Subject: Survey drone for forest and power-line work

Hello,

We survey forests and power lines from small clearings without a runway. We need a fixed-wing drone that takes off and lands vertically and then cruises on its wing. We expect to take 150 a year.

It must carry a 5 kg sensor pack for at least 80 minutes at 20 m/s, and reach 25 m/s against wind. Allow two minutes above the trees for each take-off and each landing. Take-off mass must stay under 25 kg, where our operating permission ends. Our sites have no mains power, and we fly several times a day.

The sensor packs exist already. They hang from two fore-and-aft round tubes, 12 mm in diameter at 80 mm centres, and draw up to 3 A at 44.4 V nominal from a female XT30 socket.

Fully assembled, the drone has to stand in a trailer bay 3.6 m wide, 2.8 m deep and 0.8 m high. For longer trips it comes apart, and its largest piece must lie on a van floor of 2.4 by 1.4 m. Two people put it together on site with hand tools.

It works outdoors from −20 to 50 °C, in rain and dust, to IP55. It lands on rough grass with slopes up to 10°. The crew must be able to cut every drive from outside the aircraft.

The builder is a light-fabrication workshop. It does not laminate carbon or glass, and it has no moulding presses.

Regards,
Head of flight operations

The designer's answer:

**Hovering and cruising want different machines**

I budget 18 kg ready to fly and 5 kg of payload. At 23 kg the weight is 226 N. The rotors must hold that for two minutes at each end of the flight, and the wing for 80 minutes between.

Tilting the lift rotors forward would save a propeller. But a propeller that hovers well has a fine pitch: 188 mm at 6,290 rpm advances 19.7 m/s, less than the cruise speed. It would also put a moving joint in every rotor's load path. I therefore use four fixed lift rotors and one pusher, whose 254 mm pitch at 7,500 rpm gives 31.8 m/s.

Next comes the cruise energy. With a lift-to-drag ratio of 10, drag is about 23 N, or 450 W at 20 m/s, and about 800 W from a battery after losses. Eighty minutes need some 1.1 kWh, about 6.5 kg of packs. That makes the aircraft roughly 3 kg heavier than a petrol engine with its fuel, and takes it over 25 kg. It would also need mains power. So a 40 cc flat twin drives the pusher, and a belt-driven starter-generator recharges the lift packs in cruise.

**Two booms, and what they must clear**

The pusher sits behind the pod, so a single tail boom would cross its disc. Two booms at y ±550 pass outside it and carry the lift rotors as well. An inverted V-tail ties their ends together and needs only two control surfaces.

The tight place is between the pusher and the rear rotors. At the rotors' height the pusher's disc is 244 mm half-wide, and abreast of it the rotor discs come in to 272 mm: a gap of 28 mm. The pusher clears the ground by 382 − 254 = 128 mm.

The engine hangs far aft, so the two packs go in the nose. I estimate the loaded centre of gravity at x −65, between rotors at 665 and −695.

**Lift**

Each rear rotor carries 226 × 730/1,360/2 = 61 N. On a 559 mm disc that is 610 W ideal, about 870 W real, and 1.7 N m near 5,000 rpm. The motor is rated 1.5 N m and 2.9 peak, so the rear pair works above its rating for the minutes of a hover. That stays open: the maker's two-minute rating at 50 °C must cover it, or a larger motor must go in. I will also measure temperatures.

Full throttle should give about 106 N a rotor, 1.9 times the weight. The motors run direct, on their own two bearings.

Twelve cells in series give the 44.4 V that the payload needs. Take-off and landing at 100 A for four minutes use 6.7 Ah of the 9 Ah, without counting the recharge between them.

Each boom is 35 × 0.8 mm 7075 tube. Full thrust 682 mm ahead of the front saddle gives 72 N m and 100 MPa. Between the saddles the tube has two 16 mm cable holes in its top. Left bare, the net section there would see about 145 MPa, and the holes' rims nearly three times that, so a 1.5 mm half shell is bonded over them. Motor clamps and saddles pinch the tube, and a screw through each into a jig-drilled hole stops them from turning or sliding.

**A wing without laminate**

The wing has 1.16 m² and stalls near 15.6 m/s. At 25 m/s it can therefore pull (25/15.6)² = 2.6 g at most. The outer panels plug on with a 25 × 1.4 mm joiner tube, 200 mm deep in the centre spar. One panel bends it by 25 N m per g: 108 MPa at 2.5 g. The thinner 22 × 0.8 mm spar beyond the joiner's end is worse, at about 140 MPa.

A formed skin on ribs alone would buckle early, and a solid foam core is heavier. I bond 0.45 mm ASA skins to a foam grid routed into small cells. I estimate that the skin still begins to buckle near 2.5 g at the root, so the autopilot limits manoeuvres to 2 g, and a loading test has to confirm it. A gust can still pull 2.6 g, so the root's cells must shrink unless the buckled skin proves to carry that.

A grooved 10 mm pin sets each panel's angle, and a sprung plate catches it. The tail comes off at two M38 × 1 collars, each locked by a set screw.

Full dynamic pressure on an aileron, 383 Pa over 650 × 70 mm, asks 0.6 N m at the hinge. The servo gives 0.6 N m continuously and 1.8 peak, through equal 22 mm arms.

**Pod, legs and payload**

At 150 a year, formed sheet on simple male tools suits the pod. Its walls need draft and open shapes, so it is made in two halves with 1.5° of draft, bonded over laser-cut plywood frames. Longerons carry the load past the hatch and the belly opening. Small seats, sills and caps are printed in nylon powder; the metal fittings are sawn, milled, turned or laser-cut.

For a hard landing I take 3 g on two legs, 338 N each. The 20 × 1.5 mm leg then sees 55 N m at its socket, or 146 MPa. The socket screws would come near crushing plywood, so 1 mm aluminium yokes on both faces of each leg frame take them.

The payload tubes span 291 mm between the two frames that hold them in rubber bushes. Half of 5 kg at 3 g gives 61 MPa in a 12 × 1 mm tube.

**Petrol next to electrics**

The bay frame separates the batteries and avionics from the payload and tank bays. Cables pass it in potted grommets, and the payload tubes are plugged. The 1.7 litre tank is strapped between cleats. White two-pack paint keeps petrol off the ASA.

The engine stands on four rubber mounts. The generator's bracket is a full 8 mm plate. I estimate its first resonance near 300 Hz, above the engine's 125 and 250 Hz; this is to be tested.

A key pulled from the nose cuts the packs and the ignition supply. A switch on the other side of the nose also stops the ignition.

Each side has a harness for pod, wing and boom, with plugs in the payload bay and over a cover under the wing. A servo comes out on its own cover, with its lead.

**Order of building**

Frames, tank and rails go into one pod half before the other closes it. Legs and nose follow, then engine, avionics and packs. The centre wing bolts on with four M6, and the booms bolt under it. Tail and outer panels come next, and the propellers last.

**Check against the request**

- No laminating, no presses: met, as the skins are formed sheet and the carbon propellers are bought. Volume of 150 a year: not shown; the hours for each aircraft have to be worked out.
- Payload of 5 kg and its tubes: met, with 12 mm tubes at 80 mm centres and 61 MPa against a yield of 240 MPa. The belly cover has no window, so the buyer must be asked for the packs' size and view. The socket gives 44.4 V. Its outlet is fused at 3 A in the model, which leaves no margin; a 5 A fuse, of which the sensors' 3 A is 60%, must replace it. A full 3 A over a whole flight is to be tested.
- Take-off mass under 25 kg: likely, but not shown. The pieces, harnesses and a full tank add up to 18.4 kg, so 23.4 kg loaded, slightly over my own budget. The 1.6 kg left must also take adhesive and the larger generator with its fuel; that sum is still to be made, and the aircraft weighed.
- 80 minutes at 20 m/s: estimated at about 90 with the 5 A generator, to be tested. Three amperes more at the charging voltage of 49.2 V ask at least 148 W more of the engine, which may use up those ten minutes, so the tank's size must be checked.
- 25 m/s: the propeller's pitch allows it; to be tested.
- Two-minute hovers: met on charge from full packs; rear motor temperature to be tested.
- Several flights a day without mains power: missed at full sensor draw. The generator gives up to 5 A. When the sensors take 3 A, at most 2 A is left for the packs, or 2.7 Ah in 80 minutes, against the 6.7 Ah that the hovers use. The engine must then also run on the ground before the next flight. But that turns the pusher beside the crew, so the generator and its controller must give 6.7/1.33 + 3 = 8 A, plus the avionics' draw; belt, mass, fuel, the 10 A charging fuse and the bracket's resonance have to be worked out again.
- Trailer bay: met, at 3.20 m wide, 2.51 m long with the nose probe, and 0.70 m high.
- Van floor: met. Without tail and outer panels the body is 2.05 × 1.20 m with the lift blades fore and aft.
- Assembly by two people with hand tools: to be tried. The latches need none, the collars a hex key.
- 10° slopes: standing is met with the packs in, touching down is to be tested. The centre of gravity lies 161 mm ahead of the rear feet and about 400 mm up, so it tips near 22°. With the packs out it tips even on level ground at a few newtons on the tail. Two props, not in the model yet, must therefore hold it, each a 20 mm tube with a rubber foot and a nylon clip, 369 mm high under the boom. The rear rotors' discs pass over that place, so the crew first pulls the key, once all propellers stand still. It clips one to each boom's rear end before the packs come out, and takes both off once the packs are strapped in again, before the key goes back in.
- −20 to 50 °C: to be tested, the packs above all. Their cells must not be charged below 0 °C, so a way to keep them warm in cruise has to be worked out.
- IP55: missed. Hatch, wing seat, legs and bolt wells are sealed, but the belly cover's open gap drains and airs the payload and tank bays. The cover needs a foam seal, and both bays filtered vents, to be tested for clearing petrol vapour. Every bay needs filtered drains, as the front bays' 2.5 mm holes are open too. The seal's seat, the vents' size and the drains' filters have to be worked out.
- Cutting every drive from outside: missed at the key while the rotors turn. The right front rotor's disc passes about 140 mm from it, so until they stand still the crew must use the stop on the hand controller. Key and ignition switch must move to the nose cap, ahead of the discs' front edge at x 945; their leads' way past the packs has to be worked out.

**Release waits for six changes**

The moved key and switch, the larger generator and the sealed belly are not in the model that follows, nor are the 5 A payload fuse, the two props and the packs' warming. All six hold up its release.

design.py (build123d, millimetres) builds the pieces and their assembly, and ends with product, the parts list, where each made piece names the folder of its shop programs. Its other words: bodies: what moves as one, the first standing still; joins: how the copies of a body hold; joints: a tree, each at 0 in the pose drawn; stops: copies that meet at the end of a range; loops: pins that close a linkage; couples: gears, screws, belts and cables; springs: their two ends; order: each copy with the way it comes from, and how far; show: about six seconds of the product at work; carries: the load of its use; yearly: how many are made in a year; spec: the ratings, loads, sizes and flows of such a product; drives: what moves each axis; tools: tool points with their payload; balances: it walks, flies, swims or balances; harnesses: wires and cables with their ends, holds and runs, cut to length. Part 1 of 5:

FILE: design.py
"""Twin-boom VTOL fixed-wing drone: four electric lift rotors, a flat twin pusher and an inverted V-tail.

In the aircraft's frame X points to the nose, Y to the left wing and Z up from the ground; it is parked with its nose along +Y.
Copies are numbered left, then right.
"""

from functools import cache
from math import atan, atan2, ceil, cos, degrees, pi, radians, sin, tan

from build123d import *


LEFT, RIGHT = SIDES = (1, -1)
UPPER, LOWER = 1, -1
BOND = 0.15  # epoxy line
SEAM = 0.08  # half of the bond line where two skins butt

# Pod: rows of x, half width, keel and crown
POD_ROWS = [
    (-500, 97, 303, 464), (-400, 110, 289, 479), (-300, 118, 281, 486), (-200, 122, 276, 488),
    (-100, 124, 274, 489), (0, 125, 273, 488), (100, 126, 272, 489), (200, 127, 272, 496),
    (300, 129, 272, 510), (400, 130, 272, 525), (500, 130, 273, 535), (600, 128, 275, 535),
    (700, 122, 280, 524), (800, 110, 290, 502), (880, 93, 303, 475), (945, 70, 320, 445),
    (990, 44, 338, 415), (1012, 22, 354, 392), (1020, 7, 365, 376),
]
POD_WIDEST_Z = 370
POD_FULLNESS = {UPPER: 0.62, LOWER: 0.74}  # 0.55 is an ellipse
POD_DRAFT = 1.5
POD_WALL = 0.8
NOSE_X, NOSE_CAP_X, NOSE_TIP_X, NOSE_LAP = 680, 960, 1020, 12  # seams
# Strips bonded behind the centre seam: from x, to x and side of the pod
SEAM_STRIP, SEAM_STRIPS = (24, 0.9), {
    "Tank keel strip": (-475, -214, LOWER), "Tank crown strip": (-475, -367, UPPER), "Avionics keel strip": (88, 245, LOWER),
    "Middle keel strip": (250, 399, LOWER), "Front keel strip": (408, 664, LOWER), "Nose keel strip": (693, 947, LOWER), "Nose crown strip": (693, 947, UPPER),
}
DRAIN, DRAINS_X, DRAIN_Y = 2.5, (-222, 200, 416, 702), 16  # at the lowest place of each closed bay
# Seats in the pod's walls: x, z, side, hole in the skin and neck of what they hold
PORT_GRIP, PORTS = 4, {
    "Disconnect seat": (712, 423, RIGHT, 25, 20), "Switch seat": (712, 423, LEFT, 14, 7),
    "Filler seat": (-320, 345, LEFT, 19, 10), "Vent seat": (-272, 330, LEFT, 19, 10),
}
KEY_D, KEY_PLUG = 22, (14, 14)  # the main disconnect's key, and the plug on it
HATCH_X, HATCH_Z = (117, 650), 440
BELLY_X, BELLY_Z = (-185, 62), 296
FAIRING_X, FAIRING_RIB_Y = (-364, 81), 40
COVER_GAP, OPENING_RADIUS, SILL_RIB = 1, 3.05, 8
SEAL, SEAL_GAP, SEAL_X = (4, 3), 2, (129.5, 637.5)  # foam tape round the hatch, squeezed by a third
WING_SEAL, HATCH_BOW = (4, 1.5), (386, 112)  # foam tape round the wing seat; x and y of the hatch's middle screws
# Sills under the covers' ends: from x, to x, x and y of the screws, side of the pod
SILLS = {
    "Hatch rear sill": (110, 134, (124, 95), UPPER), "Hatch front sill": (633, 660, (643, 108), UPPER),
    "Belly rear sill": (-195, -168, (-176, 50), LOWER), "Belly front sill": (45, 72, (53, 50), LOWER),
}
# Antenna seats: x, height of the seat's face, side of the pod
ANTENNAS = {"Front antenna seat": (99, 492, UPPER), "Rear antenna seat": (-388, 485, UPPER), "Belly antenna seat": (-295, 277, LOWER)}
ANTENNA_HOLE, ANTENNA_GRIP = 21, 7

# Frames: x of the aft face and thickness
FRAMES = {
    "Firewall": (-480, 4), "Rear frame": (-213, 6), "Main frame": (-7, 6), "Bay frame": (84, 3),
    "Avionics frame": (246, 3), "Leg frame": (401, 6), "Nose frame": (665, 3), "Pack frame": (850, 3),
}
MAIN_BEAM_Z = 378  # underside of the main frame's beam, which hangs the pod on the front wing seats
# Longerons carry the pod past its openings: from x, to x and height of the underside
LONGERON = (10, 4)
LONGERONS = {
    "Lower longeron": (sum(FRAMES["Rear frame"]), FRAMES["Leg frame"][0], BELLY_Z + 6),
    "Upper longeron": (FRAMES["Firewall"][0], FRAMES["Avionics frame"][0], 418.5),
    "Hatch longeron": (SILLS["Hatch rear sill"][1], SILLS["Hatch front sill"][0], HATCH_Z - SEAL_GAP - LONGERON[1]),
}
PLY, TAB, TAB_PLAY = 3, 40, 0.2
# Keelsons brace the leg frames fore and aft, and the rear ones bear the firewall
FRONT_KEELSON_Y, REAR_KEELSON_Y, KEELSON_TABS_Z, KEELSON_WAY = 54, 68, (360, 384), (-308, 311)
TRUNK_WAY, LOW_WAY, COAX_WAY, REAR_WAY_Z = (101, 385), (98, 338), (110, 360), 372  # y and z of the cable ways along the pod's walls
BAY_WAYS, GROMMET_WALL = {"Trunk grommet": (14, TRUNK_WAY), "Low grommet": (8, LOW_WAY), "Coax grommet": (3, COAX_WAY)}, 3  # bore and place
RAIL_D, RAIL_X, RAIL_Y, RAIL_Z = 12, (-222, 96), 40, 398  # payload rails
# The payload's XT30 socket: body, nose, contacts, and its y and z in the bay frame
OUTLET, OUTLET_NOSE, OUTLET_CONTACT, OUTLET_PITCH, OUTLET_AT = (6.4, 10.2, 5.2), (6, 9, 4), 2, 5, (64, 342)
ISOLATOR_FLANGE, RAIL_WASHER, RAIL_PIN = 3, (13, 24, 2.5), (3, 20)
FLOOR_Z, TANK_TRAY_Z, DECK_Z, BATTERY_TRAY_Z = 289, 318, 362, 345
# Two 6S 9 Ah packs lift the aircraft, and the generator refills them in cruise; in the nose they balance the engine
PACK, PACK_X, PACK_Y, PACK_STRAP_X, PACK_PLAY = (170, 64, 52), 808, 36.5, 750, 2
BATTERY_TRAY_X, BATTERY_TRAY_Y, PACK_STOP = (600, 904), 78, (10, 6)
PACK_POLES, PACK_TAPS_Z = (18, 18), 40  # y and z of the sockets in a pack's end
POWER_UNIT, POWER_UNIT_X, POWER_UNIT_SCREWS = (100, 60, 28), 320, [(x, y) for x in (-42, 42) for y in (-35, 35)]
TANK, TANK_X, STRAP = (150, 128, 96), -325, (20, 1)  # 1.7 litres
TANK_STOP, TANK_STOP_TAB, TANK_PLAY = (6, 50, 8), 20, 1
TANK_PORTS = {"feed": (0, -7), "fill": (8, 5), "vent": (-8, 5)}  # y and z in its stopper

# Avionics stack
BOARD, BOARD_X, BOARD_MIDDLE, LEAD_PAD, LEAD_HOLE = (122, 150, 1.6), 168, 11, (34, 61), 5.6
STACK_POSTS = [(x, side * 40) for x in (-26, 42) for side in SIDES]
SPACERS = {"Board spacer": 8, "Long spacer": 100, "Short spacer": 35}
SHELF, SHELF_X = (80, 92, 2), 8
BOARD_Z = FLOOR_Z + PLY + SPACERS["Board spacer"]
MID_SHELF_Z = BOARD_Z + BOARD[2] + SPACERS["Long spacer"]
TOP_SHELF_Z = MID_SHELF_Z + SHELF[2] + SPACERS["Short spacer"]
AUTOPILOT, DAMPER = (60, 40, 17), 4
MODULE, MODULE_Y, MODULE_SCREWS_X = (52, 30, 14), 18, (-18, 18)
AIR_DATA_AT, PITOT_WAY = (630, 88), (82, 364)

# Legs
LEG_D, LEG_WALL, LEG_SPLAY, FOOT_Y, FOOT_D = 20, 1.5, 29, 243, 23
LEG_LENGTH, SOCKET_LENGTH = 384, 50
SOCKET_D, SOCKET_EAR, SOCKET_BOSS, LEG_HOLE = 24, (43, 5), (9, 18), 23
YOKE, YOKE_RIM, YOKE_WINDOW = 1, 7, ((-30, 30), (311, 341))
SOCKET_SCREWS = [(y, z) for y in (-17, 17) for z in (-17, 17)]

# Wing, in its own frame: X = 0 on the main spar, Z = 0 on the chord
SPAN, CENTRE_HALF, PANEL_END = 3200, 600, 1540
ROOT_CHORD, ROOT_NOSE, TIP_CHORD, TIP_NOSE = 440, 120, 215, 40
SPAR_X, WING_Z, INCIDENCE = -40, 436, 2
SKIN = 0.45
TRAILING_EDGE, WEDGE = 1.6, 11  # every section ends in the same straight wedge
SPAR_AT, TIP_SPAR_AT, PIN_AT, WIRE_X, WIRE_Y = (0, 10), (-17, 8), (-140, 8), -64, 92
CENTRE_SPAR, JOINER, OUTER_SPAR, REAR_SPAR = (28, 1.4), (25, 1.4), (22, 0.8), (12, 0.9)
JOINER_REACH, OUTER_SPAR_Y, TIP_SPAR_Y, RIB_RIM, WING_PLUG_Y = 200, (740, 1250), (1120, 1480), 5, 570
# Cores of rigid foam, routed to a grid: a skin 18 wide between two walls buckles at 0.35% strain, 2.5 g at the root
CELLS, CORE_WALL, CORE_RIB, CORE_RADIUS, CORE_NOSE, CORE_TAIL = {"centre": 18, "wing": 24, "tail": 24}, 2, 3, 6.05, 1.6, 12
HARDPOINT_POCKETS, WELL_POCKET = (((-75, 34), 40), ((-135, -60), 33), ((-167, -120), 28)), 16  # x and depth of each step
TRUNK_DUCT, LEAD_DUCT, LEAD_DUCT_X = (16, 26), (14, 16), -108  # width and depth
PLUG_BAY, PLUG_BAY_Y = (72, 370, 30), 455  # width, inner end and depth; the booms' plugs lie over a cover
# Raked, drooping tip: distance inside the span, height, bank, nose and chord of each section
TIP_ROWS = [(SPAN / 2 - PANEL_END, 0, 0, TIP_NOSE, TIP_CHORD), (40, -1, -6, 28, 200), (23, -4, -14, 0, 171), (11, -8, -22, -44, 127), (3, -13, -28, -98, 74)]
SEAT_Z, BOLTS_X, BOLT_Y = 423, (-17, -197), 75  # four M6 on 150 x 180
SEAT, SEAT_SCREW_Y = (18, 30, 18), 10
HARDPOINT_WIDTH, HARDPOINT_LUG, BOLT_WELL = 12, 10, 13
LATCH_LENGTH, LATCH_PLATE_Y, LATCH_TRAVEL, LATCH_STOP_Z, LATCH_SPRING = 12, -6, 2.4, -11, (5, 0.5, 8.5)
PIN_D, PIN_GROOVE, PIN_REACH = 10, (6, 2.5), 30

# Control surfaces, in the frame of their hinge: Y along it, X forward along the underside
FLAP_CHORD, FLAP_RADIUS, FLAP_WALL, FLAP_GAP = 70, 7.5, 0.6, 1
AILERON_LENGTH, AILERON_Y, RUDDERVATOR_LENGTH = 650, 1180, 400
SKIN_EDGE, WEB_X, WEB_Z = 4, 9, (-6.95, 8.9)
HINGE_WIRE, LAMINATE, KNUCKLE_SLOT = 2, 2.5, (8, 3.5)
HORN_SLOT, ARM, SERVO_AXIS = (-38, -10), 22, (57, 1)
SERVO_X, SERVO_Y, SERVO_HEIGHT, SERVO_EARS_X, SERVO_EAR_Y = (30, 66), (-37, -7), 15, (26.5, 69.5), -15
COVER_X, COVER_Y, COVER_Z = (19, 77), (-54, 16), (-8.1, -6.9)
SERVO_COVER_SCREWS = [(x, y) for x in (25, 71) for y in (-50, 12)]
COVER_FRAME, SERVO_POCKET = (68, 84, 2.2), 16
BALL_WIDTH, LINK_LENGTH, PUSHROD = 6, 20, 35

# Booms and rotors
BOOM_D, BOOM_WALL = 35, 0.8
BOOM_Y, BOOM_Z, BOOM_FRONT, BOOM_CAP = 550, 387, 830, 62
COUPLER_X, COUPLER_THREAD, COUPLER_BORE, COUPLER_SLEEVE = -928, (38, 1, 18), 30, (33.2, 26)
COLLAR_D, COLLAR_TAIL = 42, 22
COLLAR_SCREW_Z, PLUG_FLANGE, PLUG_NOSE = -7, (36.6, 3), 22
ROTORS_X = (665, -695)
ROTOR_NAMES = ("front left rotor", "front right rotor", "rear left rotor", "rear right rotor")
ROTOR_HANDS, ROTOR_ANGLES = (-1, 1, 1, -1), (35, 54, 170, 88)  # 1 turns anticlockwise from above
CLAMP_D, CLAMP_WIDTH, CLAMP_TOP, CLAMP_PITCH, CLAMP_SCREW_Y = 41, 8, 25, 84, 13
CLAMP_BORE, CLAMP_PAD = BOOM_D + 0.15, 2 * CLAMP_SCREW_Y + 8  # the bore clears the paint
CLOCK_SCREW, SADDLE_BOSS, DOUBLER = 3, (22, 7), (150, 1.5)
SADDLE_WIDTH, PINCH_DROP, PINCH_LUG, SLIT = 14, 24, 7, 3.2
MOTOR_PLATE = (92, 50, 3)
MOTOR_D, MOTOR_HEIGHT, MOTOR_PCD, PROP_PCD, PROP_HUB = 68.6, 36.3, 32, 20, 8
LIFT_PROP, PUSHER_PROP = (559, 188), (508, 254)  # 22 x 7.4 and 20 x 10 inch
PROP_PLATE = (30, 2.5)
ESC, ESC_EARS, ESC_EAR, ESC_OFFSET, ESC_DROP = (70, 34, 15), 84, 2.5, 150, 25
ESC_HOLE, BOOM_WIRES_X, TAIL_PLUG_X = 255, (-88, -124), -915

# Tail, in each panel's frame: X = 0 on its spar
TAIL_SPAR_X, TAIL_CHORD, TAIL_NOSE, TAIL_DEPTH = -1220, 300, 95, 36
TAIL_ANGLE, TAIL_TOP_HALF, TAIL_KNEE = 33, 100, 30
TAIL_STUB, TAIL_PANEL = 50, 446
TAIL_SPAR, TAIL_SPAR_REACH, TAIL_SCREW, TAIL_PIN_X, TAIL_WIRE_X = (12, 0.9), 24, 12, -105, -35
TAIL_WIRE_HOLE, TAIL_BOOM_END, BRIDGE_WALL = 14, -70, 1.1

# Engine, in its own frame: X = 0 on its mounting face
THRUST_Z, PUSHER_ANGLE, PUSHER_HAND = 382, 34, -1
MOUNT_D, MOUNT_LENGTH, STANDOFF_D, STANDOFF_LENGTH, STANDOFF_TAP = 20, 15, 12, 35, 14
ENGINE_BOLTS = [(y, z) for z in (33, -33) for y in (33, -33)]
ENGINE_FLANGE, CYLINDER_X, BRACKET_X, PULLEY_X, PUSHER_X, PUSHER_HUB = 5, -72, -139, -153, -197, 16
BRACKET, BRACKET_PCD, BRACKET_HOLE = 8, 44, 4.5
GENERATOR_Z, GENERATOR_D, GENERATOR_LENGTH, GENERATOR_PCD = 78, 52, 76, 30
CRANK_PULLEY, GENERATOR_PULLEY, PULLEY_WIDTH = 45, 30, 10
BELT_RIBS, BELT_BACK, GROOVE_PITCH, GROOVE_DEPTH, GROOVE_ROOT, GROOVE_ANGLE = 3, 1.5, 2.34, 2.1, 0.5, 40  # ISO 9982 section PJ
DRIVE_PIN, DRIVE_PIN_Y = (3, 12), 9.5
PUSHER_WASHER = (34, 4)
IGNITION_Z, IGNITION_EARS, NUT_HOLE = 443, 76, 4.2
ENGINE_WAY, FUEL_WAY, GROMMET_HOLE = (83, 362), (0, THRUST_Z), 16

FIREWALL_X = FRAMES["Firewall"][0]
ENGINE_X = FIREWALL_X - MOUNT_LENGTH - STANDOFF_LENGTH
SWEEP = degrees(atan((TIP_NOSE - TIP_CHORD - ROOT_NOSE + ROOT_CHORD) / (PANEL_END - CENTRE_HALF)))
TAIL_TOP_Z = BOOM_Z + (BOOM_Y - TAIL_TOP_HALF) * tan(radians(TAIL_ANGLE))
PARKED = Rot(0, 0, 90)
WING = Pos(SPAR_X, 0, WING_Z) * Rot(0, -INCIDENCE, 0)
ENGINE = Pos(ENGINE_X, 0, THRUST_Z)
FOOTED = (Align.CENTER, Align.CENTER, Align.MIN)
CUT = Mode.SUBTRACT


# ---------------------------------------------------------------- Features


def rod(d, start, end, mode=Mode.ADD):
    way = Vector(end) - Vector(start)
    with Locations(Plane(start, z_dir=way)):
        Cylinder(d / 2, way.length, align=FOOTED, mode=mode)


def bore(d, start, end):
    rod(d, start, end, CUT)


def block(xs, ys, zs, mode=Mode.ADD):
    with Locations(tuple(sum(span) / 2 for span in (xs, ys, zs))):
        Box(*(abs(high - low) for low, high in (xs, ys, zs)), mode=mode)


def turned(profile, plane=Plane.XZ, mode=Mode.ADD):
    """Revolves corners of (diameter, height) about the plane's upright axis."""
    with BuildSketch(plane) as half:
        Polygon(*[(d / 2, z) for d, z in profile], align=None)
    revolve(half.sketch, Axis(plane.origin, plane.y_dir), mode=mode)


def about_x(y=0, z=0):
    """Plane for a piece that is turned about a line along X."""
    return Plane((0, y, z), x_dir=(0, 0, 1), z_dir=(0, 1, 0))


def patch(us, vs, radius=0, mode=Mode.ADD):
    """A rectangle of a sketch, from edge to edge."""
    size = abs(us[1] - us[0]), abs(vs[1] - vs[0])
    with Locations((sum(us) / 2, sum(vs) / 2)):
        if radius:
            RectangleRounded(*size, radius, mode=mode)
        else:
            Rectangle(*size, mode=mode)


def discs(d, places, mode=Mode.ADD):
    with Locations(*places):
        Circle(d / 2, mode=mode)


def holes(d, places):
    discs(d, places, CUT)


def pair(u, v):
    return [(side * u, v) for side in SIDES]


def around(middle, size):
    return middle - size / 2, middle + size / 2


def circle_of(pcd, count=4, start=45, centre=(0, 0)):
    turns = [radians(start + 360 * k / count) for k in range(count)]
    return [(centre[0] + pcd / 2 * cos(a), centre[1] + pcd / 2 * sin(a)) for a in turns]


def inside_corners(sketch):
    """The corners of an outline that a cutter leaves round."""
    face = sketch.face()
    return [v for v in face.outer_wire().vertices() if sum(face.is_inside((x, y, 0)) for x, y in circle_of(0.4, 36, 3, (v.X, v.Y))) > 19]


def tube(size, length):
    d, wall = size
    with BuildPart() as part:
        with BuildSketch():
            Circle(d / 2)
            Circle(d / 2 - wall, mode=CUT)
        extrude(amount=length)
    return part.part


def mirrored(left):
    with BuildPart() as part:
        add(left)
        mirror(about=Plane.XZ, mode=Mode.REPLACE)
    return part.part


# ---------------------------------------------------------------- Pod lines


def quarter(half, end):
    """Bezier points (y, z) of a quarter section, from the crown or keel to the widest line."""
    way = UPPER if end > POD_WIDEST_Z else LOWER
    full = POD_FULLNESS[way]
    return [(0, end), (full * half, end - way * full * half * tan(radians(POD_DRAFT))),
            (half, POD_WIDEST_Z + full * (end - POD_WIDEST_Z)), (half, POD_WIDEST_Z)]


def pod_section(half, keel, crown):
    curves = [[(side * y, z) for y, z in quarter(half, end)][::order] for side, end, order in
              ((LEFT, keel, 1), (LEFT, crown, -1), (RIGHT, crown, 1), (RIGHT, keel, -1))]
    return Wire([Edge.make_bezier(*points) for points in curves])


def pod_rows(inset):
    rows = []
    for k, (x, half, keel, crown) in enumerate(POD_ROWS):
        aft, ahead = POD_ROWS[max(k - 1, 0)], POD_ROWS[min(k + 1, len(POD_ROWS) - 1)]
        lean = atan2(aft[1] - ahead[1], ahead[0] - aft[0])
        step = inset * cos(lean)
        rows.append((x - inset * sin(lean), half - step, keel + step, crown - step))
    return rows


@cache
def hull(inset=0):
    """The pod as a solid, so far inside its skin."""
    return Solid.make_loft([Plane.YZ.offset(x) * pod_section(*size) for x, *size in pod_rows(inset)])


@cache
def pod_size(x, inset):
    """Half width, keel and crown at a station."""
    def hits(way):
        return [point for point, _ in hull(inset).find_intersection_points(Axis((x, 0, POD_WIDEST_Z), way))]
    heights = [point.Z for point in hits((0, 0, 1))]
    return max(point.Y for point in hits((0, 1, 0))), min(heights), max(heights)


def wall_at(x, z):
    """Y of the inside of the pod's left wall."""
    return max(point.Y for point, _ in hull(POD_WALL).find_intersection_points(Axis((x, 0, z), (0, 1, 0))))


def belly_at(x, y):
    """Z of the inside of the pod's belly."""
    return min(point.Z for point, _ in hull(POD_WALL).find_intersection_points(Axis((x, y, 0), (0, 0, 1))))


def touching(start, way):
    """The plane that touches the pod where a line leaves it; its X points forward."""
    point, normal = max(hull().find_intersection_points(Axis(start, way)), key=lambda hit: hit[0].dot(Vector(way)))
    return Plane(point, x_dir=Vector(1, 0, 0) - normal.X * normal, z_dir=normal).location


def on_skin(x, y, way):
    """On the back or the belly."""
    return touching((x, y, POD_WIDEST_Z), (0, 0, way))


def port(name):
    x, z, side, *_ = PORTS[name]
    return touching((x, 0, z), (0, side, 0))


def pod_shell(xs, ys, zs, outer=0, inner=POD_WALL):
    with BuildPart() as part:
        block(xs, ys, zs)
        add(hull(outer), mode=Mode.INTERSECT)
        add(hull(inner), mode=CUT)
    return part.part


def frame_outline(name, rim=0):
    x, thickness = FRAMES[name]
    halves, keels, crowns = zip(pod_size(x, POD_WALL), pod_size(x + thickness, POD_WALL))
    return Face(pod_section(min(halves) - SEAM - rim, max(keels) + SEAM + rim, min(crowns) - SEAM - rim))


# ---------------------------------------------------------------- Aerofoils


def flank(nose, chord, inset, way, rise, crest, flat, slope):
    """One side of a section in XZ, from the leading edge over its crest into the straight wedge."""
    grade, tail = tan(radians(slope)), nose - chord
    short = max(inset, (2 * inset + 0.6 - TRAILING_EDGE) / tan(radians(WEDGE)))
    blend = 0.35 * (chord - crest - flat)
    top = way * (rise - inset)

    def wedge(run):
        return tail + run, 0, way * (TRAILING_EDGE / 2 + run * grade - inset / cos(radians(slope)))

    return [
        Edge.make_bezier((nose - inset, 0, 0), (nose - inset, 0, way * (0.38 * rise - 0.85 * inset)), (nose - 0.35 * crest - inset, 0, top), (nose - crest, 0, top)),
        Edge.make_bezier((nose - crest, 0, top), (nose - crest - blend, 0, top), wedge(flat + blend), wedge(flat)),
        Edge.make_line(wedge(flat), wedge(short)),
    ]


def wing_flank(nose, chord, inset, way):
    """12% thick, with a flat underside that lies level"""
    if way == UPPER:
        return flank(nose, chord, inset, way, 0.093 * chord, 0.32 * chord, min(85, 0.36 * chord), WEDGE - INCIDENCE)
    return flank(nose, chord, inset, way, TRAILING_EDGE / 2 + 0.785 * chord * tan(radians(INCIDENCE)), 0.2 * chord, 0.77 * chord, INCIDENCE)


def tail_flank(inset, way):
    return flank(TAIL_NOSE, TAIL_CHORD, inset, way, TAIL_DEPTH / 2, TAIL_NOSE, 155, WEDGE / 2)


def closed(upper, lower):
    return Face(Wire([*upper, Edge.make_line(upper[-1] @ 1, lower[-1] @ 1), *lower[::-1]]))


def planform(y):
    """Nose and chord of the outer panel at y."""
    part = (y - CENTRE_HALF) / (PANEL_END - CENTRE_HALF)
    return ROOT_NOSE + part * (TIP_NOSE - ROOT_NOSE), ROOT_CHORD + part * (TIP_CHORD - ROOT_CHORD)


def wing_section(inset=0, nose=ROOT_NOSE, chord=ROOT_CHORD):
    return closed(wing_flank(nose, chord, inset, UPPER), wing_flank(nose, chord, inset, LOWER))


def tail_section(inset=0):
    return closed(tail_flank(inset, UPPER), tail_flank(inset, LOWER))


def laid_flat(section):
    """A section turned from XZ into the plane of a sketch."""
    return Rot(-90, 0, 0) * section


def depth_at(section, x):
    """Heights of a section's underside and top."""
    line = Edge.make_line((x, -99), (x, 99))
    heights = [p.Y for edge in laid_flat(section).edges() for p in edge.find_intersection_points(line)]
    return min(heights), max(heights)


def rib_windows(section, bays, rim=RIB_RIM):
    with BuildSketch() as windows:
        for aft, front in bays:
            (low_aft, high_aft), (low_front, high_front) = depth_at(section, aft), depth_at(section, front)
            Polygon((aft, low_aft + rim), (front, low_front + rim), (front, high_front - rim), (aft, high_aft - rim), align=None)
        fillet(windows.vertices(), 3)
    return windows.sketch


def wing_hinge(tail, y, sweep):
    lift = radians(WEDGE / 2 - INCIDENCE)
    return Pos(tail, y) * Rot(0, 0, -sweep) * Pos(FLAP_CHORD * cos(lift), 0, FLAP_CHORD * sin(lift)) * Rot(0, INCIDENCE, 0)


def aileron_hinge(side):
    nose, chord = planform(AILERON_Y)
    return wing_hinge(nose - chord, side * AILERON_Y, side * SWEEP)


CENTRE_HINGE = wing_hinge(ROOT_NOSE - ROOT_CHORD, 0, 0)
TAIL_HINGE = Pos(TAIL_NOSE - TAIL_CHORD + FLAP_CHORD, 0, 0) * Rot(0, WEDGE / 2, 0)


def spot(frame, x=0, y=0, z=0):
    return tuple((frame * Pos(x, y, z)).position)


def heading(frame, x=0, y=0, z=0):
    return tuple(Vector(spot(frame, x, y, z)) - frame.position)


def openings_in_plan(boxes):
    """boxes: the frame of a hinge, and x, y and height in it."""
    with BuildSketch() as openings:
        for hinge, (aft, front), (near, far), z in boxes:
            Polygon(*[spot(hinge, x, y, z)[:2] for x, y in ((aft, near), (front, near), (front, far), (aft, far))], align=None)
        fillet(openings.vertices(), 2)
    return openings.sketch


COVER_MIDDLE = sum(COVER_X) / 2, sum(COVER_Y) / 2
COVER_OPENING = (COVER_X[0] - 0.5, COVER_X[1] + 0.5), (COVER_Y[0] - 0.5, COVER_Y[1] + 0.5), -FLAP_RADIUS
PLUG_COVERS = [CENTRE_HINGE * Pos(WIRE_X - CENTRE_HINGE.position.X - COVER_MIDDLE[0], side * PLUG_BAY_Y - COVER_MIDDLE[1]) for side in SIDES]


def skin_openings(hinge, length, way):
    """The bay of a control surface and, underneath, the opening for its servo."""
    bay = hinge, (-FLAP_CHORD - 20, SKIN_EDGE), around(0, length + 2 * FLAP_GAP), way * FLAP_RADIUS
    return openings_in_plan([bay] if way == UPPER else [bay, (hinge, *COVER_OPENING)])


def plug_openings():
    return openings_in_plan([(cover, *COVER_OPENING) for cover in PLUG_COVERS])


# ---------------------------------------------------------------- Pod


def leg_frame(x, side):
    """Z runs up a leg from the middle of its foot."""
    return Pos(x, side * FOOT_Y, FOOT_D / 2) * Rot(side * LEG_SPLAY, 0, 0)


LEGS_X = (sum(FRAMES["Leg frame"]) + YOKE + SOCKET_D / 2, FRAMES["Rear frame"][0] - YOKE - SOCKET_D / 2)
LEG_PIN_Z = LEG_LENGTH - SOCKET_LENGTH / 2


def leg_exit(x, side):
    leg = leg_frame(x, side)
    return touching(spot(leg), heading(leg, z=-1))


def wing_opening(inset=0):
    """Seen from the side, it follows the wing's underside up to the leading edge."""
    aft, front = FAIRING_X[0] - COVER_GAP + inset, FAIRING_X[1] + COVER_GAP - inset
    nose = wing_flank(ROOT_NOSE, ROOT_CHORD, inset - COVER_GAP, LOWER)[0]
    rise = [spot(WING, *(nose @ t))[::2] for t in (0.75, 0.5, 0.3, 0.15)]
    start, end = (spot(WING, *(nose @ 1))[0], SEAT_Z + inset), (front, WING_Z - 0.5 + inset / 2)
    with BuildSketch() as opening:
        with BuildLine():
            Spline(start, *rise, end, tangents=[(1, 0), (2, 1)])
            Polyline(end, (front, 560), (aft, 560), (aft, start[1]), start)
        make_face()
        fillet(opening.vertices().filter_by(lambda corner: abs(corner.X - start[0]) > 1), OPENING_RADIUS - inset)
    return opening.sketch


def pod_openings():
    """Seen from the side: hatch, belly opening and wing seat."""
    with BuildSketch() as openings:
        patch((HATCH_X[0] - COVER_GAP, HATCH_X[1] + COVER_GAP), (HATCH_Z - SEAL_GAP, 560), OPENING_RADIUS)
        patch((BELLY_X[0] - COVER_GAP, BELLY_X[1] + COVER_GAP), (250, BELLY_Z + COVER_GAP), OPENING_RADIUS)
        add(wing_opening())
    return openings.sketch


def wall_holes(side, aft, front):
    """Diameter and plane of the holes for legs, seats and drains between two stations."""
    found = [(LEG_HOLE, leg_exit(x, side)) for x in LEGS_X] + [(DRAIN, on_skin(x, side * DRAIN_Y, LOWER)) for x in DRAINS_X]
    found += [(hole, port(name)) for name, (_, _, where, hole, _) in PORTS.items() if where == side]
    return [(d, plane) for d, plane in found if aft < plane.position.X < front]


def make_pod_side(side):
    with BuildPart() as part:
        add(pod_shell((FIREWALL_X, NOSE_X - 2 * SEAM), (side * SEAM, side * 200), (200, 600)))
        extrude(Plane.XZ * pod_openings(), 200, both=True, mode=CUT)
        for x, z, _ in ANTENNAS.values():
            bore(ANTENNA_HOLE, (x, 0, z - 20), (x, 0, z + 20))
        for d, plane in wall_holes(side, FIREWALL_X, NOSE_X):
            bore(d, spot(plane, z=2), spot(plane, z=-6))
    return part.part


def make_seam_strip(name):
    aft, front, way = SEAM_STRIPS[name]
    masts = [(x, z) for x, z, where in ANTENNAS.values() if where == way and aft < x < front]
    with BuildPart() as part:
        block((aft, front), around(0, SEAM_STRIP[0]), (POD_WIDEST_Z, POD_WIDEST_Z + way * 200))
        for x, z in masts:
            rod(ANTENNA_HOLE + 16, (x, 0, z), (x, 0, z - way * 20))
            bore(ANTENNA_HOLE, (x, 0, z), (x, 0, z - way * 20))
        add(hull(POD_WALL + SEAM), mode=Mode.INTERSECT)
        add(hull(POD_WALL + SEAM + SEAM_STRIP[1]), mode=CUT)
    return part.part


def make_port_seat(name):
    """Bonded inside the wall, which its flat boss passes."""
    plane, (hole, neck) = port(name), PORTS[name][3:]
    with BuildPart() as part:
        rod(hole + 12, spot(plane, z=-PORT_GRIP), spot(plane, z=1))
        add(hull(POD_WALL + SEAM), mode=Mode.INTERSECT)
        rod(hole - 0.4, spot(plane, z=-PORT_GRIP), spot(plane))
        bore(neck + 0.4, spot(plane, z=-PORT_GRIP), spot(plane))
    return part.part


def make_wing_seal():
    """As free: wing and fairing squeeze it by a third."""
    with BuildPart() as part:
        extrude(Plane.XZ * wing_opening(), 200, both=True)
        extrude(Plane.XZ * wing_opening(WING_SEAL[1]), 200, both=True, mode=CUT)
        add(hull(), mode=Mode.INTERSECT)
        add(hull(WING_SEAL[0]), mode=CUT)
    return part.part


def bow_screws():
    return [on_skin(HATCH_BOW[0], side * HATCH_BOW[1], UPPER) for side in SIDES]


def cover_screws(way):
    sills = [on_skin(x, side * y, way) for _, _, (x, y), where in SILLS.values() if where == way for side in SIDES]
    return sills + bow_screws() if way == UPPER else sills


def pod_cover(xs, zs, way):
    with BuildPart() as part:
        add(pod_shell(xs, (-200, 200), zs))
        for seat in cover_screws(way):
            bore(3.6, spot(seat, z=-3), spot(seat, z=2))
    return part.part


def make_top_hatch():
    return pod_cover(HATCH_X, (HATCH_Z, 600), UPPER)


def make_belly_cover():
    return pod_cover(BELLY_X, (200, BELLY_Z), LOWER)


def make_sill(name):
    """The hatch's sills are rebated for its seal; their screws stand outside it, in blind holes."""
    aft, front, (x, y), way = SILLS[name]
    zs = (HATCH_Z - 14, 600) if way == UPPER else (200, LONGERONS["Lower longeron"][2] - TAB_PLAY)
    rebate = (SEAL_X[0] - 0.5, SEAL_X[1] + 0.5)
    rib = (max(aft, rebate[0] - 1.5), min(front, rebate[1] + 1.5)) if way == UPPER else around(x, 4)
    with BuildPart() as part:
        add(pod_shell((aft, front), (-200, 200), zs, POD_WALL + SEAM, POD_WALL + 1.5))
        add(pod_shell(rib, (-200, 200), zs, POD_WALL + 1, POD_WALL + SILL_RIB))
        for side in SIDES:
            seat = on_skin(x, side * y, way)
            rod(9, spot(seat, z=-10), spot(seat, z=-1.6))
            bore(4, spot(seat, z=-8.8), spot(seat))
        if way == UPPER:
            add(pod_shell(rebate, (-200, 200), (HATCH_Z - SEAL_GAP, 600), 0, POD_WALL + SEAL_GAP), mode=CUT)
    return part.part


def make_hatch_bow():
    """Ties the walls together across the hatch, and holds its middle down; the feet stand on the longerons, inside the seal."""
    x = HATCH_BOW[0]
    with BuildPart() as part:
        add(pod_shell(around(x, 6), (-200, 200), (HATCH_Z + SEAL_GAP, 600), POD_WALL + SEAM, POD_WALL + SILL_RIB))
        add(pod_shell(around(x, 24), (-200, 200), (HATCH_Z - SEAL_GAP + SEAM, HATCH_Z + 6), POD_WALL + 4, POD_WALL + LONGERON[0]))
        for seat in bow_screws():
            rod(9, spot(seat, z=-10), spot(seat, z=-1.05))
            bore(4, spot(seat, z=-8.8), spot(seat))
    return part.part


def make_hatch_seal():
    """As free: the hatch presses it into the sills' rebates, and sinks its edges into the two long sides."""
    (width, thickness), seat = SEAL, HATCH_Z - SEAL_GAP
    with BuildPart() as part:
        add(pod_shell(SEAL_X, (-200, 200), (seat, 600), -BOND, POD_WALL + thickness))
        block((SEAL_X[0] + width, SEAL_X[1] - width), (-200, 200), (seat + thickness, 600), CUT)
        for x in SEAL_X:
            add(pod_shell(around(x, 3 * width), (-200, 200), (seat + thickness, 600), -1), mode=CUT)
    return part.part


def longeron_edge(name, x):
    """Y of a longeron's outer edge; a fillet of adhesive fills the wedge between it and the wall."""
    z = LONGERONS[name][2]
    return min(wall_at(x, z), wall_at(x, z + LONGERON[1])) - SEAM


def make_longeron(name):
    aft, front, _ = LONGERONS[name]
    stations = [aft + BOND + k * (front - aft - 2 * BOND) / 14 for k in range(15)]
    outer, inner = ([(x, longeron_edge(name, x) - inset) for x in stations] for inset in (0, LONGERON[0]))
    with BuildPart() as part:
        with BuildSketch() as outline:
            with BuildLine():
                Spline(*outer)
                Spline(*inner)
                for k in (0, -1):
                    Line(outer[k], inner[k])
            make_face()
        extrude(outline.sketch, LONGERON[1], dir=(0, 0, 1))
    return part.part


def make_antenna_seat(name):
    x, z, way = ANTENNAS[name]
    with BuildPart() as part:
        rod(32, (x, 0, z), (x, 0, z - way * 12))
        add(hull(-BOND), mode=CUT)
        rod(ANTENNA_HOLE - 0.6, (x, 0, z), (x, 0, z - way * ANTENNA_GRIP))
        bore(6.8, (x, 0, z), (x, 0, z - way * ANTENNA_GRIP))
    return part.part


def make_nose_side(side):
    with BuildPart() as part:
        add(pod_shell((NOSE_X + 2 * SEAM, NOSE_CAP_X - 2 * SEAM), (side * SEAM, side * 200), (200, 600)))
        for d, plane in wall_holes(side, NOSE_X, NOSE_CAP_X):
            bore(d, spot(plane, z=2), spot(plane, z=-6))
    return part.part


def make_nose_lap(way):
    """Two half rings lap and seal the seam between pod and nose."""
    zs = POD_WIDEST_Z + way * SEAM, POD_WIDEST_Z + way * 200
    return pod_shell((NOSE_X - NOSE_LAP + BOND, NOSE_X + NOSE_LAP), (-200, 200), zs, POD_WALL + SEAM, POD_WALL + 1.5)


def make_nose_cap():
    with BuildPart() as part:
        block((NOSE_TIP_X - 12, NOSE_TIP_X + 1), (-200, 200), (200, 600))
        add(hull(), mode=Mode.INTERSECT)
        add(pod_shell((NOSE_CAP_X, NOSE_TIP_X - 12), (-200, 200), (200, 600), 0, POD_WALL + 1.5))
        add(pod_shell((NOSE_CAP_X - NOSE_LAP, NOSE_CAP_X), (-200, 200), (200, 600), POD_WALL + SEAM, POD_WALL + 1.5))
        bore(6.2, (NOSE_TIP_X - 13, 0, POD_WIDEST_Z), (NOSE_TIP_X + 1, 0, POD_WIDEST_Z))  # pitot probe
    return part.part


def tab_slot(z, height=PLY):
    patch(around(0, TAB + TAB_PLAY), around(z + height / 2, height + TAB_PLAY), mode=CUT)


def crossing(frame):
    """The longerons that pass a frame."""
    x, thickness = FRAMES[frame]
    return [name for name, (aft, front, _) in LONGERONS.items() if aft < x + thickness / 2 < front]


def longeron_notches(frame):
    x, thickness = FRAMES[frame]
    for name in crossing(frame):
        inner, z = min(longeron_edge(name, x), longeron_edge(name, x + thickness)) - LONGERON[0] - TAB_PLAY, LONGERONS[name][2]
        for side in SIDES:
            patch((side * inner, side * 200), around(z + LONGERON[1] / 2, LONGERON[1] + TAB_PLAY), mode=CUT)


def socket_holes(d=4.5):
    holes(d, [spot(leg_frame(0, side), 0, y, LEG_PIN_Z + z)[1:] for side in SIDES for y, z in (*SOCKET_SCREWS, (0, 0))])


def seat_holes():
    holes(4.5, [(side * BOLT_Y + y, SEAT_Z - SEAT[2] / 2) for side in SIDES for y in around(0, 2 * SEAT_SCREW_Y)])


def keelson_slots(width=PLY):
    for side in SIDES:
        patch(around(side * REAR_KEELSON_Y, width + TAB_PLAY), (KEELSON_TABS_Z[0] - TAB_PLAY / 2, KEELSON_TABS_Z[1] + TAB_PLAY / 2), mode=CUT)


def keel_notch(name):
    """Passes the seam strip, and lets water run to the drains."""
    patch(around(0, 2 * DRAIN_Y + 4), (200, belly_at(FRAMES[name][0], DRAIN_Y) + 3), 1.5, CUT)


def cradle(name):
    """A half frame under the hatch, with a horn up each wall."""
    with BuildSketch() as opening:
        add(frame_outline(name, 14))
        patch((-200, 200), (DECK_Z, 600), mode=Mode.INTERSECT)
    with BuildSketch() as outline:
        add(frame_outline(name))
        add(opening.sketch, mode=CUT)
        patch((-200, 200), (LONGERONS["Hatch longeron"][2] - TAB_PLAY / 2, 600), mode=CUT)
        longeron_notches(name)
    return outline.sketch


FIREWALL_NUTS, FIREWALL_WAYS = pair(IGNITION_EARS / 2, IGNITION_Z), [*pair(*ENGINE_WAY), FUEL_WAY]


def make_firewall():
    with BuildPart() as part:
        with BuildSketch():
            add(frame_outline("Firewall"))
            holes(5.5, [(y, THRUST_Z + z) for y, z in ENGINE_BOLTS])
            holes(NUT_HOLE, FIREWALL_NUTS)
            holes(GROMMET_HOLE, FIREWALL_WAYS)
            longeron_notches("Firewall")
            keelson_slots()
            tab_slot(TANK_TRAY_Z)
        extrude(amount=FRAMES["Firewall"][1])
    return part.part


def make_rear_frame():
    with BuildPart() as part:
        with BuildSketch():
            add(frame_outline("Rear frame"))
            patch((-200, 200), (SEAT_Z - 0.5, 600), mode=CUT)
            socket_holes()
            seat_holes()
            longeron_notches("Rear frame")
            tab_slot(TANK_TRAY_Z, 4.5)
            holes(18, pair(RAIL_Y, RAIL_Z))
            holes(22, pair(TRUNK_WAY[0], REAR_WAY_Z))
            keelson_slots(4.2)
            patch((-22, 22), (362, 406), 10, CUT)
        extrude(amount=FRAMES["Rear frame"][1])
    return part.part


def make_main_frame():
    with BuildPart() as part:
        with BuildSketch():
            add(frame_outline("Main frame"))
            patch((-200, 200), (LONGERONS["Lower longeron"][2] + LONGERON[1] + TAB_PLAY / 2, SEAT_Z - 0.5), mode=Mode.INTERSECT)
            patch((-83, 83), (200, MAIN_BEAM_Z), 14, CUT)
            seat_holes()
            longeron_notches("Main frame")
            holes(16, pair(RAIL_Y, RAIL_Z))
            for d, way in BAY_WAYS.values():
                holes(d, pair(*way))
        extrude(amount=FRAMES["Main frame"][1])
    return part.part


def make_bay_frame():
    """Shuts batteries and avionics off from the payload and tank bays; the bundles and the payload's socket are potted with fuel-tank sealant."""
    with BuildPart() as part:
        with BuildSketch():
            add(frame_outline("Bay frame"))
            longeron_notches("Bay frame")
            holes(18, pair(RAIL_Y, RAIL_Z))
            for d, way in BAY_WAYS.values():
                holes(d + 2 * GROMMET_WALL, pair(*way))
            with Locations(OUTLET_AT):
                Rectangle(OUTLET[1] + TAB_PLAY, OUTLET[2] + TAB_PLAY, mode=CUT)
            tab_slot(FLOOR_Z)
        extrude(amount=FRAMES["Bay frame"][1])
    return part.part


def make_avionics_frame():
    with BuildPart() as part:
        with BuildSketch():
            add(cradle("Avionics frame"))
            patch((-47, 47), (304, 350), 14, CUT)
            holes(40, pair(86, 333))
            keel_notch("Avionics frame")
            tab_slot(FLOOR_Z)
        extrude(amount=FRAMES["Avionics frame"][1])
    return part.part


def make_pack_frame():
    """The packs' front ends slide into its windows."""
    deck = BATTERY_TRAY_Z + PLY
    with BuildPart() as part:
        with BuildSketch():
            add(frame_outline("Pack frame"))
            patch((-200, 200), (deck + PACK[2] + 14, 600), mode=CUT)
            patch(around(0, 2 * BATTERY_TRAY_Y + TAB_PLAY), around(deck - PLY / 2, PLY + TAB_PLAY), mode=CUT)
            for side in SIDES:
                patch(around(side * PACK_Y, PACK[1] + PACK_PLAY), (deck, deck + PACK[2] + PACK_PLAY), mode=CUT)
            patch((-52, 52), (313, 335), 10, CUT)
            holes(8, pair(*PITOT_WAY))
            keel_notch("Pack frame")
        extrude(amount=FRAMES["Pack frame"][1])
    return part.part


def make_leg_frame():
    """Its window is smaller than the yokes', so that the battery leads lie on wood."""
    with BuildPart() as part:
        with BuildSketch():
            add(cradle("Leg frame"))
            socket_holes()
            patch(*[(low + 3, high - 3) for low, high in YOKE_WINDOW], 9, CUT)
        extrude(amount=FRAMES["Leg frame"][1])
    return part.part


def make_leg_yoke():
    """Bonded on both faces of a leg frame: the socket screws bear in it, and it sets one leg's moment against the other's."""
    screws = [spot(leg_frame(0, LEFT), 0, y, LEG_PIN_Z + z)[1:] for y, z in SOCKET_SCREWS]
    outer = sorted(sorted(screws)[1:], key=lambda screw: screw[1])
    with BuildPart() as part:
        with BuildSketch():
            Polygon(*outer, *[(-y, z) for y, z in outer[::-1]], align=None)
            offset(amount=YOKE_RIM)
            socket_holes(4.2)
            patch(*YOKE_WINDOW, 12, CUT)
        extrude(amount=YOKE)
    return part.part


def keelson_outline(y, aft, front, top):
    """Stands on the belly."""
    foot = [(x, belly_at(x, y + PLY / 2) + SEAM) for k in range(7) for x in [aft + k * (front - aft) / 6]]
    with BuildSketch() as outline:
        with BuildLine():
            Spline(*foot)
            Polyline(foot[-1], (front, top), (aft, top), foot[0])
        make_face()
    return outline.sketch


def make_front_keelson():
    aft, front = sum(FRAMES["Avionics frame"]) + SEAM, FRAMES["Leg frame"][0] - YOKE - SEAM
    with BuildPart() as part:
        with BuildSketch() as outline:
            add(keelson_outline(FRONT_KEELSON_Y, aft, front, DECK_Z))
            holes(54, [(x, 321) for x in around((aft + front) / 2, 68)])
        extrude(outline.sketch, PLY, dir=(0, 0, 1))
    return part.part


def make_rear_keelson():
    """Tabbed through the firewall and, over the leg's socket, through the rear frame."""
    with BuildPart() as part:
        with BuildSketch() as outline:
            add(keelson_outline(REAR_KEELSON_Y, sum(FRAMES["Firewall"]), LEGS_X[1] - SOCKET_BOSS[1] - 4, KEELSON_TABS_Z[1]))
            patch((FIREWALL_X, sum(FRAMES["Rear frame"])), KEELSON_TABS_Z)
            for x, z, d in ((-438, 354, 40), (-388, 348, 44), (-336, 345, 46), (-282, 338, 46), (*KEELSON_WAY, 3)):
                holes(d, [(x, z)])
        extrude(outline.sketch, PLY, dir=(0, 0, 1))
    return part.part


def make_nose_frame():
    with BuildPart() as part:
        with BuildSketch():
            add(frame_outline("Nose frame"))
            add(frame_outline("Nose frame", 16), mode=CUT)
            patch((-110, 110), (BATTERY_TRAY_Z - 16, BATTERY_TRAY_Z))
        extrude(amount=FRAMES["Nose frame"][1])
    return part.part


def make_floor_tray():
    with BuildPart() as part:
        with BuildSketch():
            patch((sum(FRAMES["Bay frame"]), FRAMES["Avionics frame"][0]), (-50, 50))
            patch((FRAMES["Bay frame"][0], sum(FRAMES["Avionics frame"])), around(0, TAB))
            patch((102, 230), (-28, 28), 12, CUT)
            holes(3.4, [(BOARD_X + x, y) for x, y in STACK_POSTS])
        extrude(amount=PLY)
    return part.part


def make_equipment_tray():
    with BuildPart() as part:
        with BuildSketch():
            patch((FRAMES["Avionics frame"][0], sum(FRAMES["Leg frame"])), around(0, 2 * FRONT_KEELSON_Y + PLY), 2)
            patch(around(POWER_UNIT_X, POWER_UNIT[0] + 16), (-25, 25), 12, CUT)
            holes(3.4, [(POWER_UNIT_X + x, y) for x, y in POWER_UNIT_SCREWS])
        extrude(amount=PLY)
    return part.part


TANK_STOPS_X = around(TANK_X, TANK[0] + TANK_PLAY + TANK_STOP[0])


def make_tank_tray():
    """Bonded between the rear keelsons, which bear the tank; the strap passes a notch in each edge."""
    aft, front, half = sum(FRAMES["Firewall"]), FRAMES["Rear frame"][0], REAR_KEELSON_Y - PLY / 2 - SEAM
    edge = [(aft, 30), (TANK_X - 60, half), (TANK_X + 60, half), (front - 30, 26), (front, 26)]
    with BuildPart() as part:
        with BuildSketch():
            Polygon(*[(x, -y) for x, y in edge], *edge[::-1], align=None)
            patch((FIREWALL_X, sum(FRAMES["Rear frame"])), around(0, TAB))
            for x in around(TANK_X, 80):
                patch(around(x, 50), (-40, 40), 14, CUT)
            for side in SIDES:
                patch(around(TANK_X, STRAP[0] + 2), (side * TANK[1] / 2, side * REAR_KEELSON_Y), mode=CUT)
            for x in TANK_STOPS_X:
                patch(around(x, TANK_STOP[0] + TAB_PLAY), around(0, TANK_STOP_TAB + TAB_PLAY), mode=CUT)
        extrude(amount=PLY)
    return part.part


def make_tank_stop():
    """A cleat at each end of the tank, tabbed into the tray."""
    thickness, width, height = TANK_STOP
    with BuildPart() as part:
        with BuildSketch():
            patch(around(0, width), (PLY, PLY + height))
            patch(around(0, TANK_STOP_TAB), (0, PLY))
        extrude(amount=thickness)
    return part.part


def make_battery_tray():
    (inner, outer), (x, y) = around(PACK_Y, PACK[1]), AIR_DATA_AT
    with BuildPart() as part:
        with BuildSketch():
            patch(BATTERY_TRAY_X, around(0, 2 * BATTERY_TRAY_Y), 14)
            patch(around(x, MODULE[0]), (0, y + 8), 4)
            for ys in ((-inner, inner), (outer, outer + 2.5), (-outer, -outer - 2.5)):
                patch(around(PACK_STRAP_X, STRAP[0] + 0.4), ys, mode=CUT)
            for side in SIDES:
                for xs in ((612, 656), (676, 706), (772, 838)):
                    patch(xs, (side * 14, side * 58), 12, CUT)
            holes(3.4, [(x + step, y) for step in MODULE_SCREWS_X])
        extrude(amount=PLY)
    return part.part


def make_pack_stop():
    """A cleat across the tray at each end of the packs."""
    with BuildPart() as part:
        Box(PACK_STOP[0], 2 * PACK[1], PACK_STOP[1], align=FOOTED)
    return part.part


def make_avionics_shelf():
    with BuildPart() as part:
        with BuildSketch():
            patch(around(SHELF_X, SHELF[0]), around(0, SHELF[1]), 5)
            for side in SIDES:
                patch(around(SHELF_X, 54), (side * 27, side * 60), 4, CUT)
            holes(3.4, STACK_POSTS + [(SHELF_X + x, side * MODULE_Y) for x in MODULE_SCREWS_X for side in SIDES])
        extrude(amount=SHELF[2])
    return part.part


# A washer and a cross pin inside each isolator hold a rail lengthwise: x of the isolator's face, and the way to the middle
RAIL_STOPS = [(FRAMES["Bay frame"][0] - ISOLATOR_FLANGE, -1), (sum(FRAMES["Rear frame"]) + ISOLATOR_FLANGE, 1)]
RAIL_PINS_X = [x + way * (RAIL_WASHER[2] + RAIL_PIN[0] / 2) for x, way in RAIL_STOPS]


def make_payload_rail():
    with BuildPart() as part:
        add(Plane.YZ.offset(RAIL_X[0]) * tube((RAIL_D, 1), RAIL_X[1] - RAIL_X[0]))
        for x in RAIL_PINS_X:
            bore(RAIL_PIN[0] + 0.1, (x, -RAIL_D, 0), (x, RAIL_D, 0))
    return part.part


def make_rail_plug():
    """Keeps petrol vapour from passing the bay frame inside the rail."""
    with BuildPart() as part:
        turned([(0, -8), (RAIL_D - 3, -8), (RAIL_D - 1.6, -6), (RAIL_D - 1.6, 0), (RAIL_D, 0), (RAIL_D, 2), (0, 2)])
    return part.part


SEAT_BOLT = FRAMES["Main frame"][0] - BOLTS_X[0]


def seat_outline():
    with BuildSketch() as outline:
        patch((0, SEAT[0]), around(0, SEAT[1]), 1.5)
    return outline.face()


def make_wing_seat():
    """X = 0 lies on its frame, Z = 0 under the wing."""
    with BuildPart() as part:
        extrude(seat_outline(), -SEAT[2])
        bore(6, (SEAT_BOLT, 0, 0), (SEAT_BOLT, 0, -SEAT[2]))
        for y in around(0, 2 * SEAT_SCREW_Y):
            bore(4, (0, y, -SEAT[2] / 2), (SEAT[0], y, -SEAT[2] / 2))
    return part.part

def socket_section():
    with BuildSketch() as section:
        Circle(SOCKET_D / 2)
        patch((-SOCKET_D / 2, 0), around(0, SOCKET_D))
        patch((-SOCKET_D / 2, SOCKET_EAR[1] - SOCKET_D / 2), around(0, SOCKET_EAR[0]), 1)
        patch((0, SOCKET_BOSS[1]), around(0, SOCKET_BOSS[0]), 1)
        fillet(inside_corners(section), 1.5)
        Circle(LEG_D / 2 + 0.15, mode=CUT)
    return section.sketch


def make_leg_socket():
    with BuildPart() as part:
        extrude(socket_section(), SOCKET_LENGTH / 2, both=True)
        bore(4.2, (-SOCKET_D, 0, 0), (0, 0, 0))
        bore(4, (0, 0, 0), (SOCKET_D, 0, 0))
        for y, z in SOCKET_SCREWS:
            bore(4, (-SOCKET_D, y, z), (0, y, z))
    return part.part


def make_leg():
    with BuildPart() as part:
        add(tube((LEG_D, LEG_WALL), LEG_LENGTH))
        bore(4.2, (-LEG_D, 0, LEG_PIN_Z), (LEG_D, 0, LEG_PIN_Z))
    return part.part


def make_foot():
    with BuildPart() as part:
        Sphere(FOOT_D / 2, arc_size2=0, align=None)
        rod(FOOT_D, (0, 0, 0), (0, 0, 14))
        bore(LEG_D - 0.6, (0, 0, 0), (0, 0, 14))
    return part.part


# ---------------------------------------------------------------- Wing

HARDPOINTS_Y = (BOLT_Y, -BOLT_Y, BOOM_Y, -BOOM_Y)
LATCH_Y = CENTRE_HALF - PLY


def centre_skin_holes(way):
    """Diameter, x and y: bolt wells above; hardpoint feet, cable ways and latch tabs below."""
    if way == UPPER:
        return [(BOLT_WELL, x - SPAR_X + 1, y) for x in BOLTS_X for y in HARDPOINTS_Y]
    found = [(23, x - SPAR_X, y) for x in BOLTS_X for y in HARDPOINTS_Y]
    for side in SIDES:
        found += [(25, WIRE_X, side * WIRE_Y), (11, PIN_AT[0], side * (LATCH_Y + LATCH_PLATE_Y))]
        found += [(21, x - SPAR_X, side * BOOM_Y) for x in BOOM_WIRES_X]
    return found


def keep_half(way):
    split(bisect_by=Plane.XY.offset(way * SEAM), keep=Keep.TOP if way == UPPER else Keep.BOTTOM)


def make_centre_skin(way):
    with BuildPart() as part:
        extrude(wing_section(), CENTRE_HALF - 2 * SEAM, both=True)
        extrude(wing_section(SKIN), CENTRE_HALF, both=True, mode=CUT)
        keep_half(way)
        for d, x, y in centre_skin_holes(way):
            bore(d, (x, y, 0), (x, y, way * 60))
        if way == LOWER:
            extrude(plug_openings(), 60, both=True, mode=CUT)
    return part.part


def on_wing(x, y):
    """The plane that touches the centre wing's back at x, y."""
    aft, ahead = (depth_at(wing_section(), at)[1] for at in around(x, 2))
    return WING * Plane((x, y, (aft + ahead) / 2), z_dir=(aft - ahead, 0, 2)).location


def make_well_plug():
    with BuildPart() as part:
        turned([(0, 0.8), (BOLT_WELL + 1, 0.8), (BOLT_WELL + 3, 0), (BOLT_WELL, 0), (BOLT_WELL, -1), (BOLT_WELL + 1.4, -1),
                (BOLT_WELL - 1, -3), (BOLT_WELL - 3, -3), (BOLT_WELL - 3, -0.4), (0, -0.4)])
    return part.part


def panel_body(inset, start, end):
    return Solid.make_loft([(Pos(0, y) * wing_section(inset, *planform(y))).outer_wire() for y in (start, end)], ruled=True)


@cache
def make_left_wing_skin(way):
    with BuildPart() as part:
        add(panel_body(0, CENTRE_HALF + 2 * SEAM, PANEL_END - 2 * SEAM))
        add(panel_body(SKIN, CENTRE_HALF, PANEL_END), mode=CUT)
        keep_half(way)
        extrude(skin_openings(aileron_hinge(LEFT), AILERON_LENGTH, way), 60, both=True, mode=CUT)
    return part.part


def make_right_wing_skin(way):
    return mirrored(make_left_wing_skin(way))


def fairing_plan():
    """In plan: the line along which the pod's back meets the wing."""
    nose, crest, wedge = wing_flank(ROOT_NOSE, ROOT_CHORD, -0.6, UPPER)
    stations = [spot(WING, *point) for point in (*(nose @ t for t in (0.03, 0.1, 0.2, 0.35, 0.55, 0.78)),
                                                 *(crest @ (k / 6) for k in range(6)), wedge @ 0, wedge @ 0.5, wedge @ 1)]
    edge = []
    for x, _, z in stations:
        half, _, crown = pod_size(x, POD_WALL)
        meets = Edge.make_bezier(*quarter(half, crown)).find_intersection_points(Edge.make_line((0, z), (200, z)))
        edge.append((x, meets[0].X))
    with BuildSketch() as plan:
        with BuildLine():
            Spline(*edge)
            Polyline(edge[0], (FAIRING_X[1], edge[0][1]), (FAIRING_X[1], 0))
            Polyline(edge[-1], (FAIRING_X[0], edge[-1][1]), (FAIRING_X[0], 0))
            mirror(about=Plane.XZ)
        make_face()
    return plan.sketch


def fairing_wells():
    return [on_skin(BOLTS_X[1], side * BOLT_Y, UPPER) for side in SIDES]


def make_wing_fairing():
    """A fillet of sealant closes its edges on the wing."""
    with BuildPart() as part:
        add(pod_shell((FAIRING_X[0] - 5, FAIRING_X[1] + 5), (-200, 200), (SEAT_Z - 10, 600)))
        extrude(fairing_plan(), 600, dir=(0, 0, 1), mode=Mode.INTERSECT)
        for well in fairing_wells():
            bore(BOLT_WELL, spot(well, z=2), spot(well, z=-4))
    return part.part


def make_fairing_rib():
    """Stands on the wing and carries the fairing."""
    stations = [FAIRING_X[0] + 6 + k * (FAIRING_X[1] - FAIRING_X[0] - 16) / 10 for k in range(11)]
    roof = [(x, spot(on_skin(x, FAIRING_RIB_Y + PLY / 2, UPPER))[2] - POD_WALL - BOND) for x in stations]
    with BuildPart() as part:
        with BuildSketch() as outline:
            with BuildLine():
                Spline(*roof)
                Polyline(roof[-1], (stations[-1], WING_Z + 4), (stations[0], SEAT_Z + 2), roof[0])
            make_face()
            add(laid_flat(WING * wing_section(-BOND)), mode=CUT)
            for x, z, d in ((-332, 457, 36), (-288, 462, 32), (-248, 465, 26), (-214, 468, 20)):
                holes(d, [(x, z)])
        extrude(outline.sketch, PLY, dir=(0, 0, 1))
    return part.part


def wing_rib(size, tubes, bays):
    """Closes a panel's end. tubes: diameter by place."""
    section = wing_section(SKIN + BOND, *size)
    with BuildPart() as part:
        with BuildSketch():
            add(laid_flat(section))
            patch((size[0] - size[1] + CORE_TAIL, size[0] - 3), (-99, 99), mode=Mode.INTERSECT)
            for at, d in tubes.items():
                holes(d + 0.2, [at])
            add(rib_windows(section, bays), mode=CUT)
        extrude(amount=PLY)
    return part.part


def make_end_rib():
    return wing_rib((ROOT_NOSE, ROOT_CHORD), {SPAR_AT: CENTRE_SPAR[0], PIN_AT: PIN_D + 0.2}, [around(WIRE_X, PLUG_BAY[0] - 4)])


def make_root_rib():
    return wing_rib(planform(CENTRE_HALF + PLY), {SPAR_AT: JOINER[0], PIN_AT: REAR_SPAR[0]}, [around(WIRE_X, 2 * LEAD_DUCT[0])])


def make_centre_spar():
    return tube(CENTRE_SPAR, 2 * CENTRE_HALF)


def make_rear_spar():
    return tube(REAR_SPAR, 2 * (LATCH_Y - LATCH_LENGTH - 1))


def make_wing_joiner():
    return tube(JOINER, 2 * JOINER_REACH)


def make_outer_spar():
    return tube(OUTER_SPAR, OUTER_SPAR_Y[1] - OUTER_SPAR_Y[0])


def make_tip_spar():
    return tube(REAR_SPAR, TIP_SPAR_Y[1] - TIP_SPAR_Y[0])


def make_pin_sleeve():
    return tube(REAR_SPAR, JOINER_REACH)


def knuckles_y(length):
    return around(0, 0.3 * length)
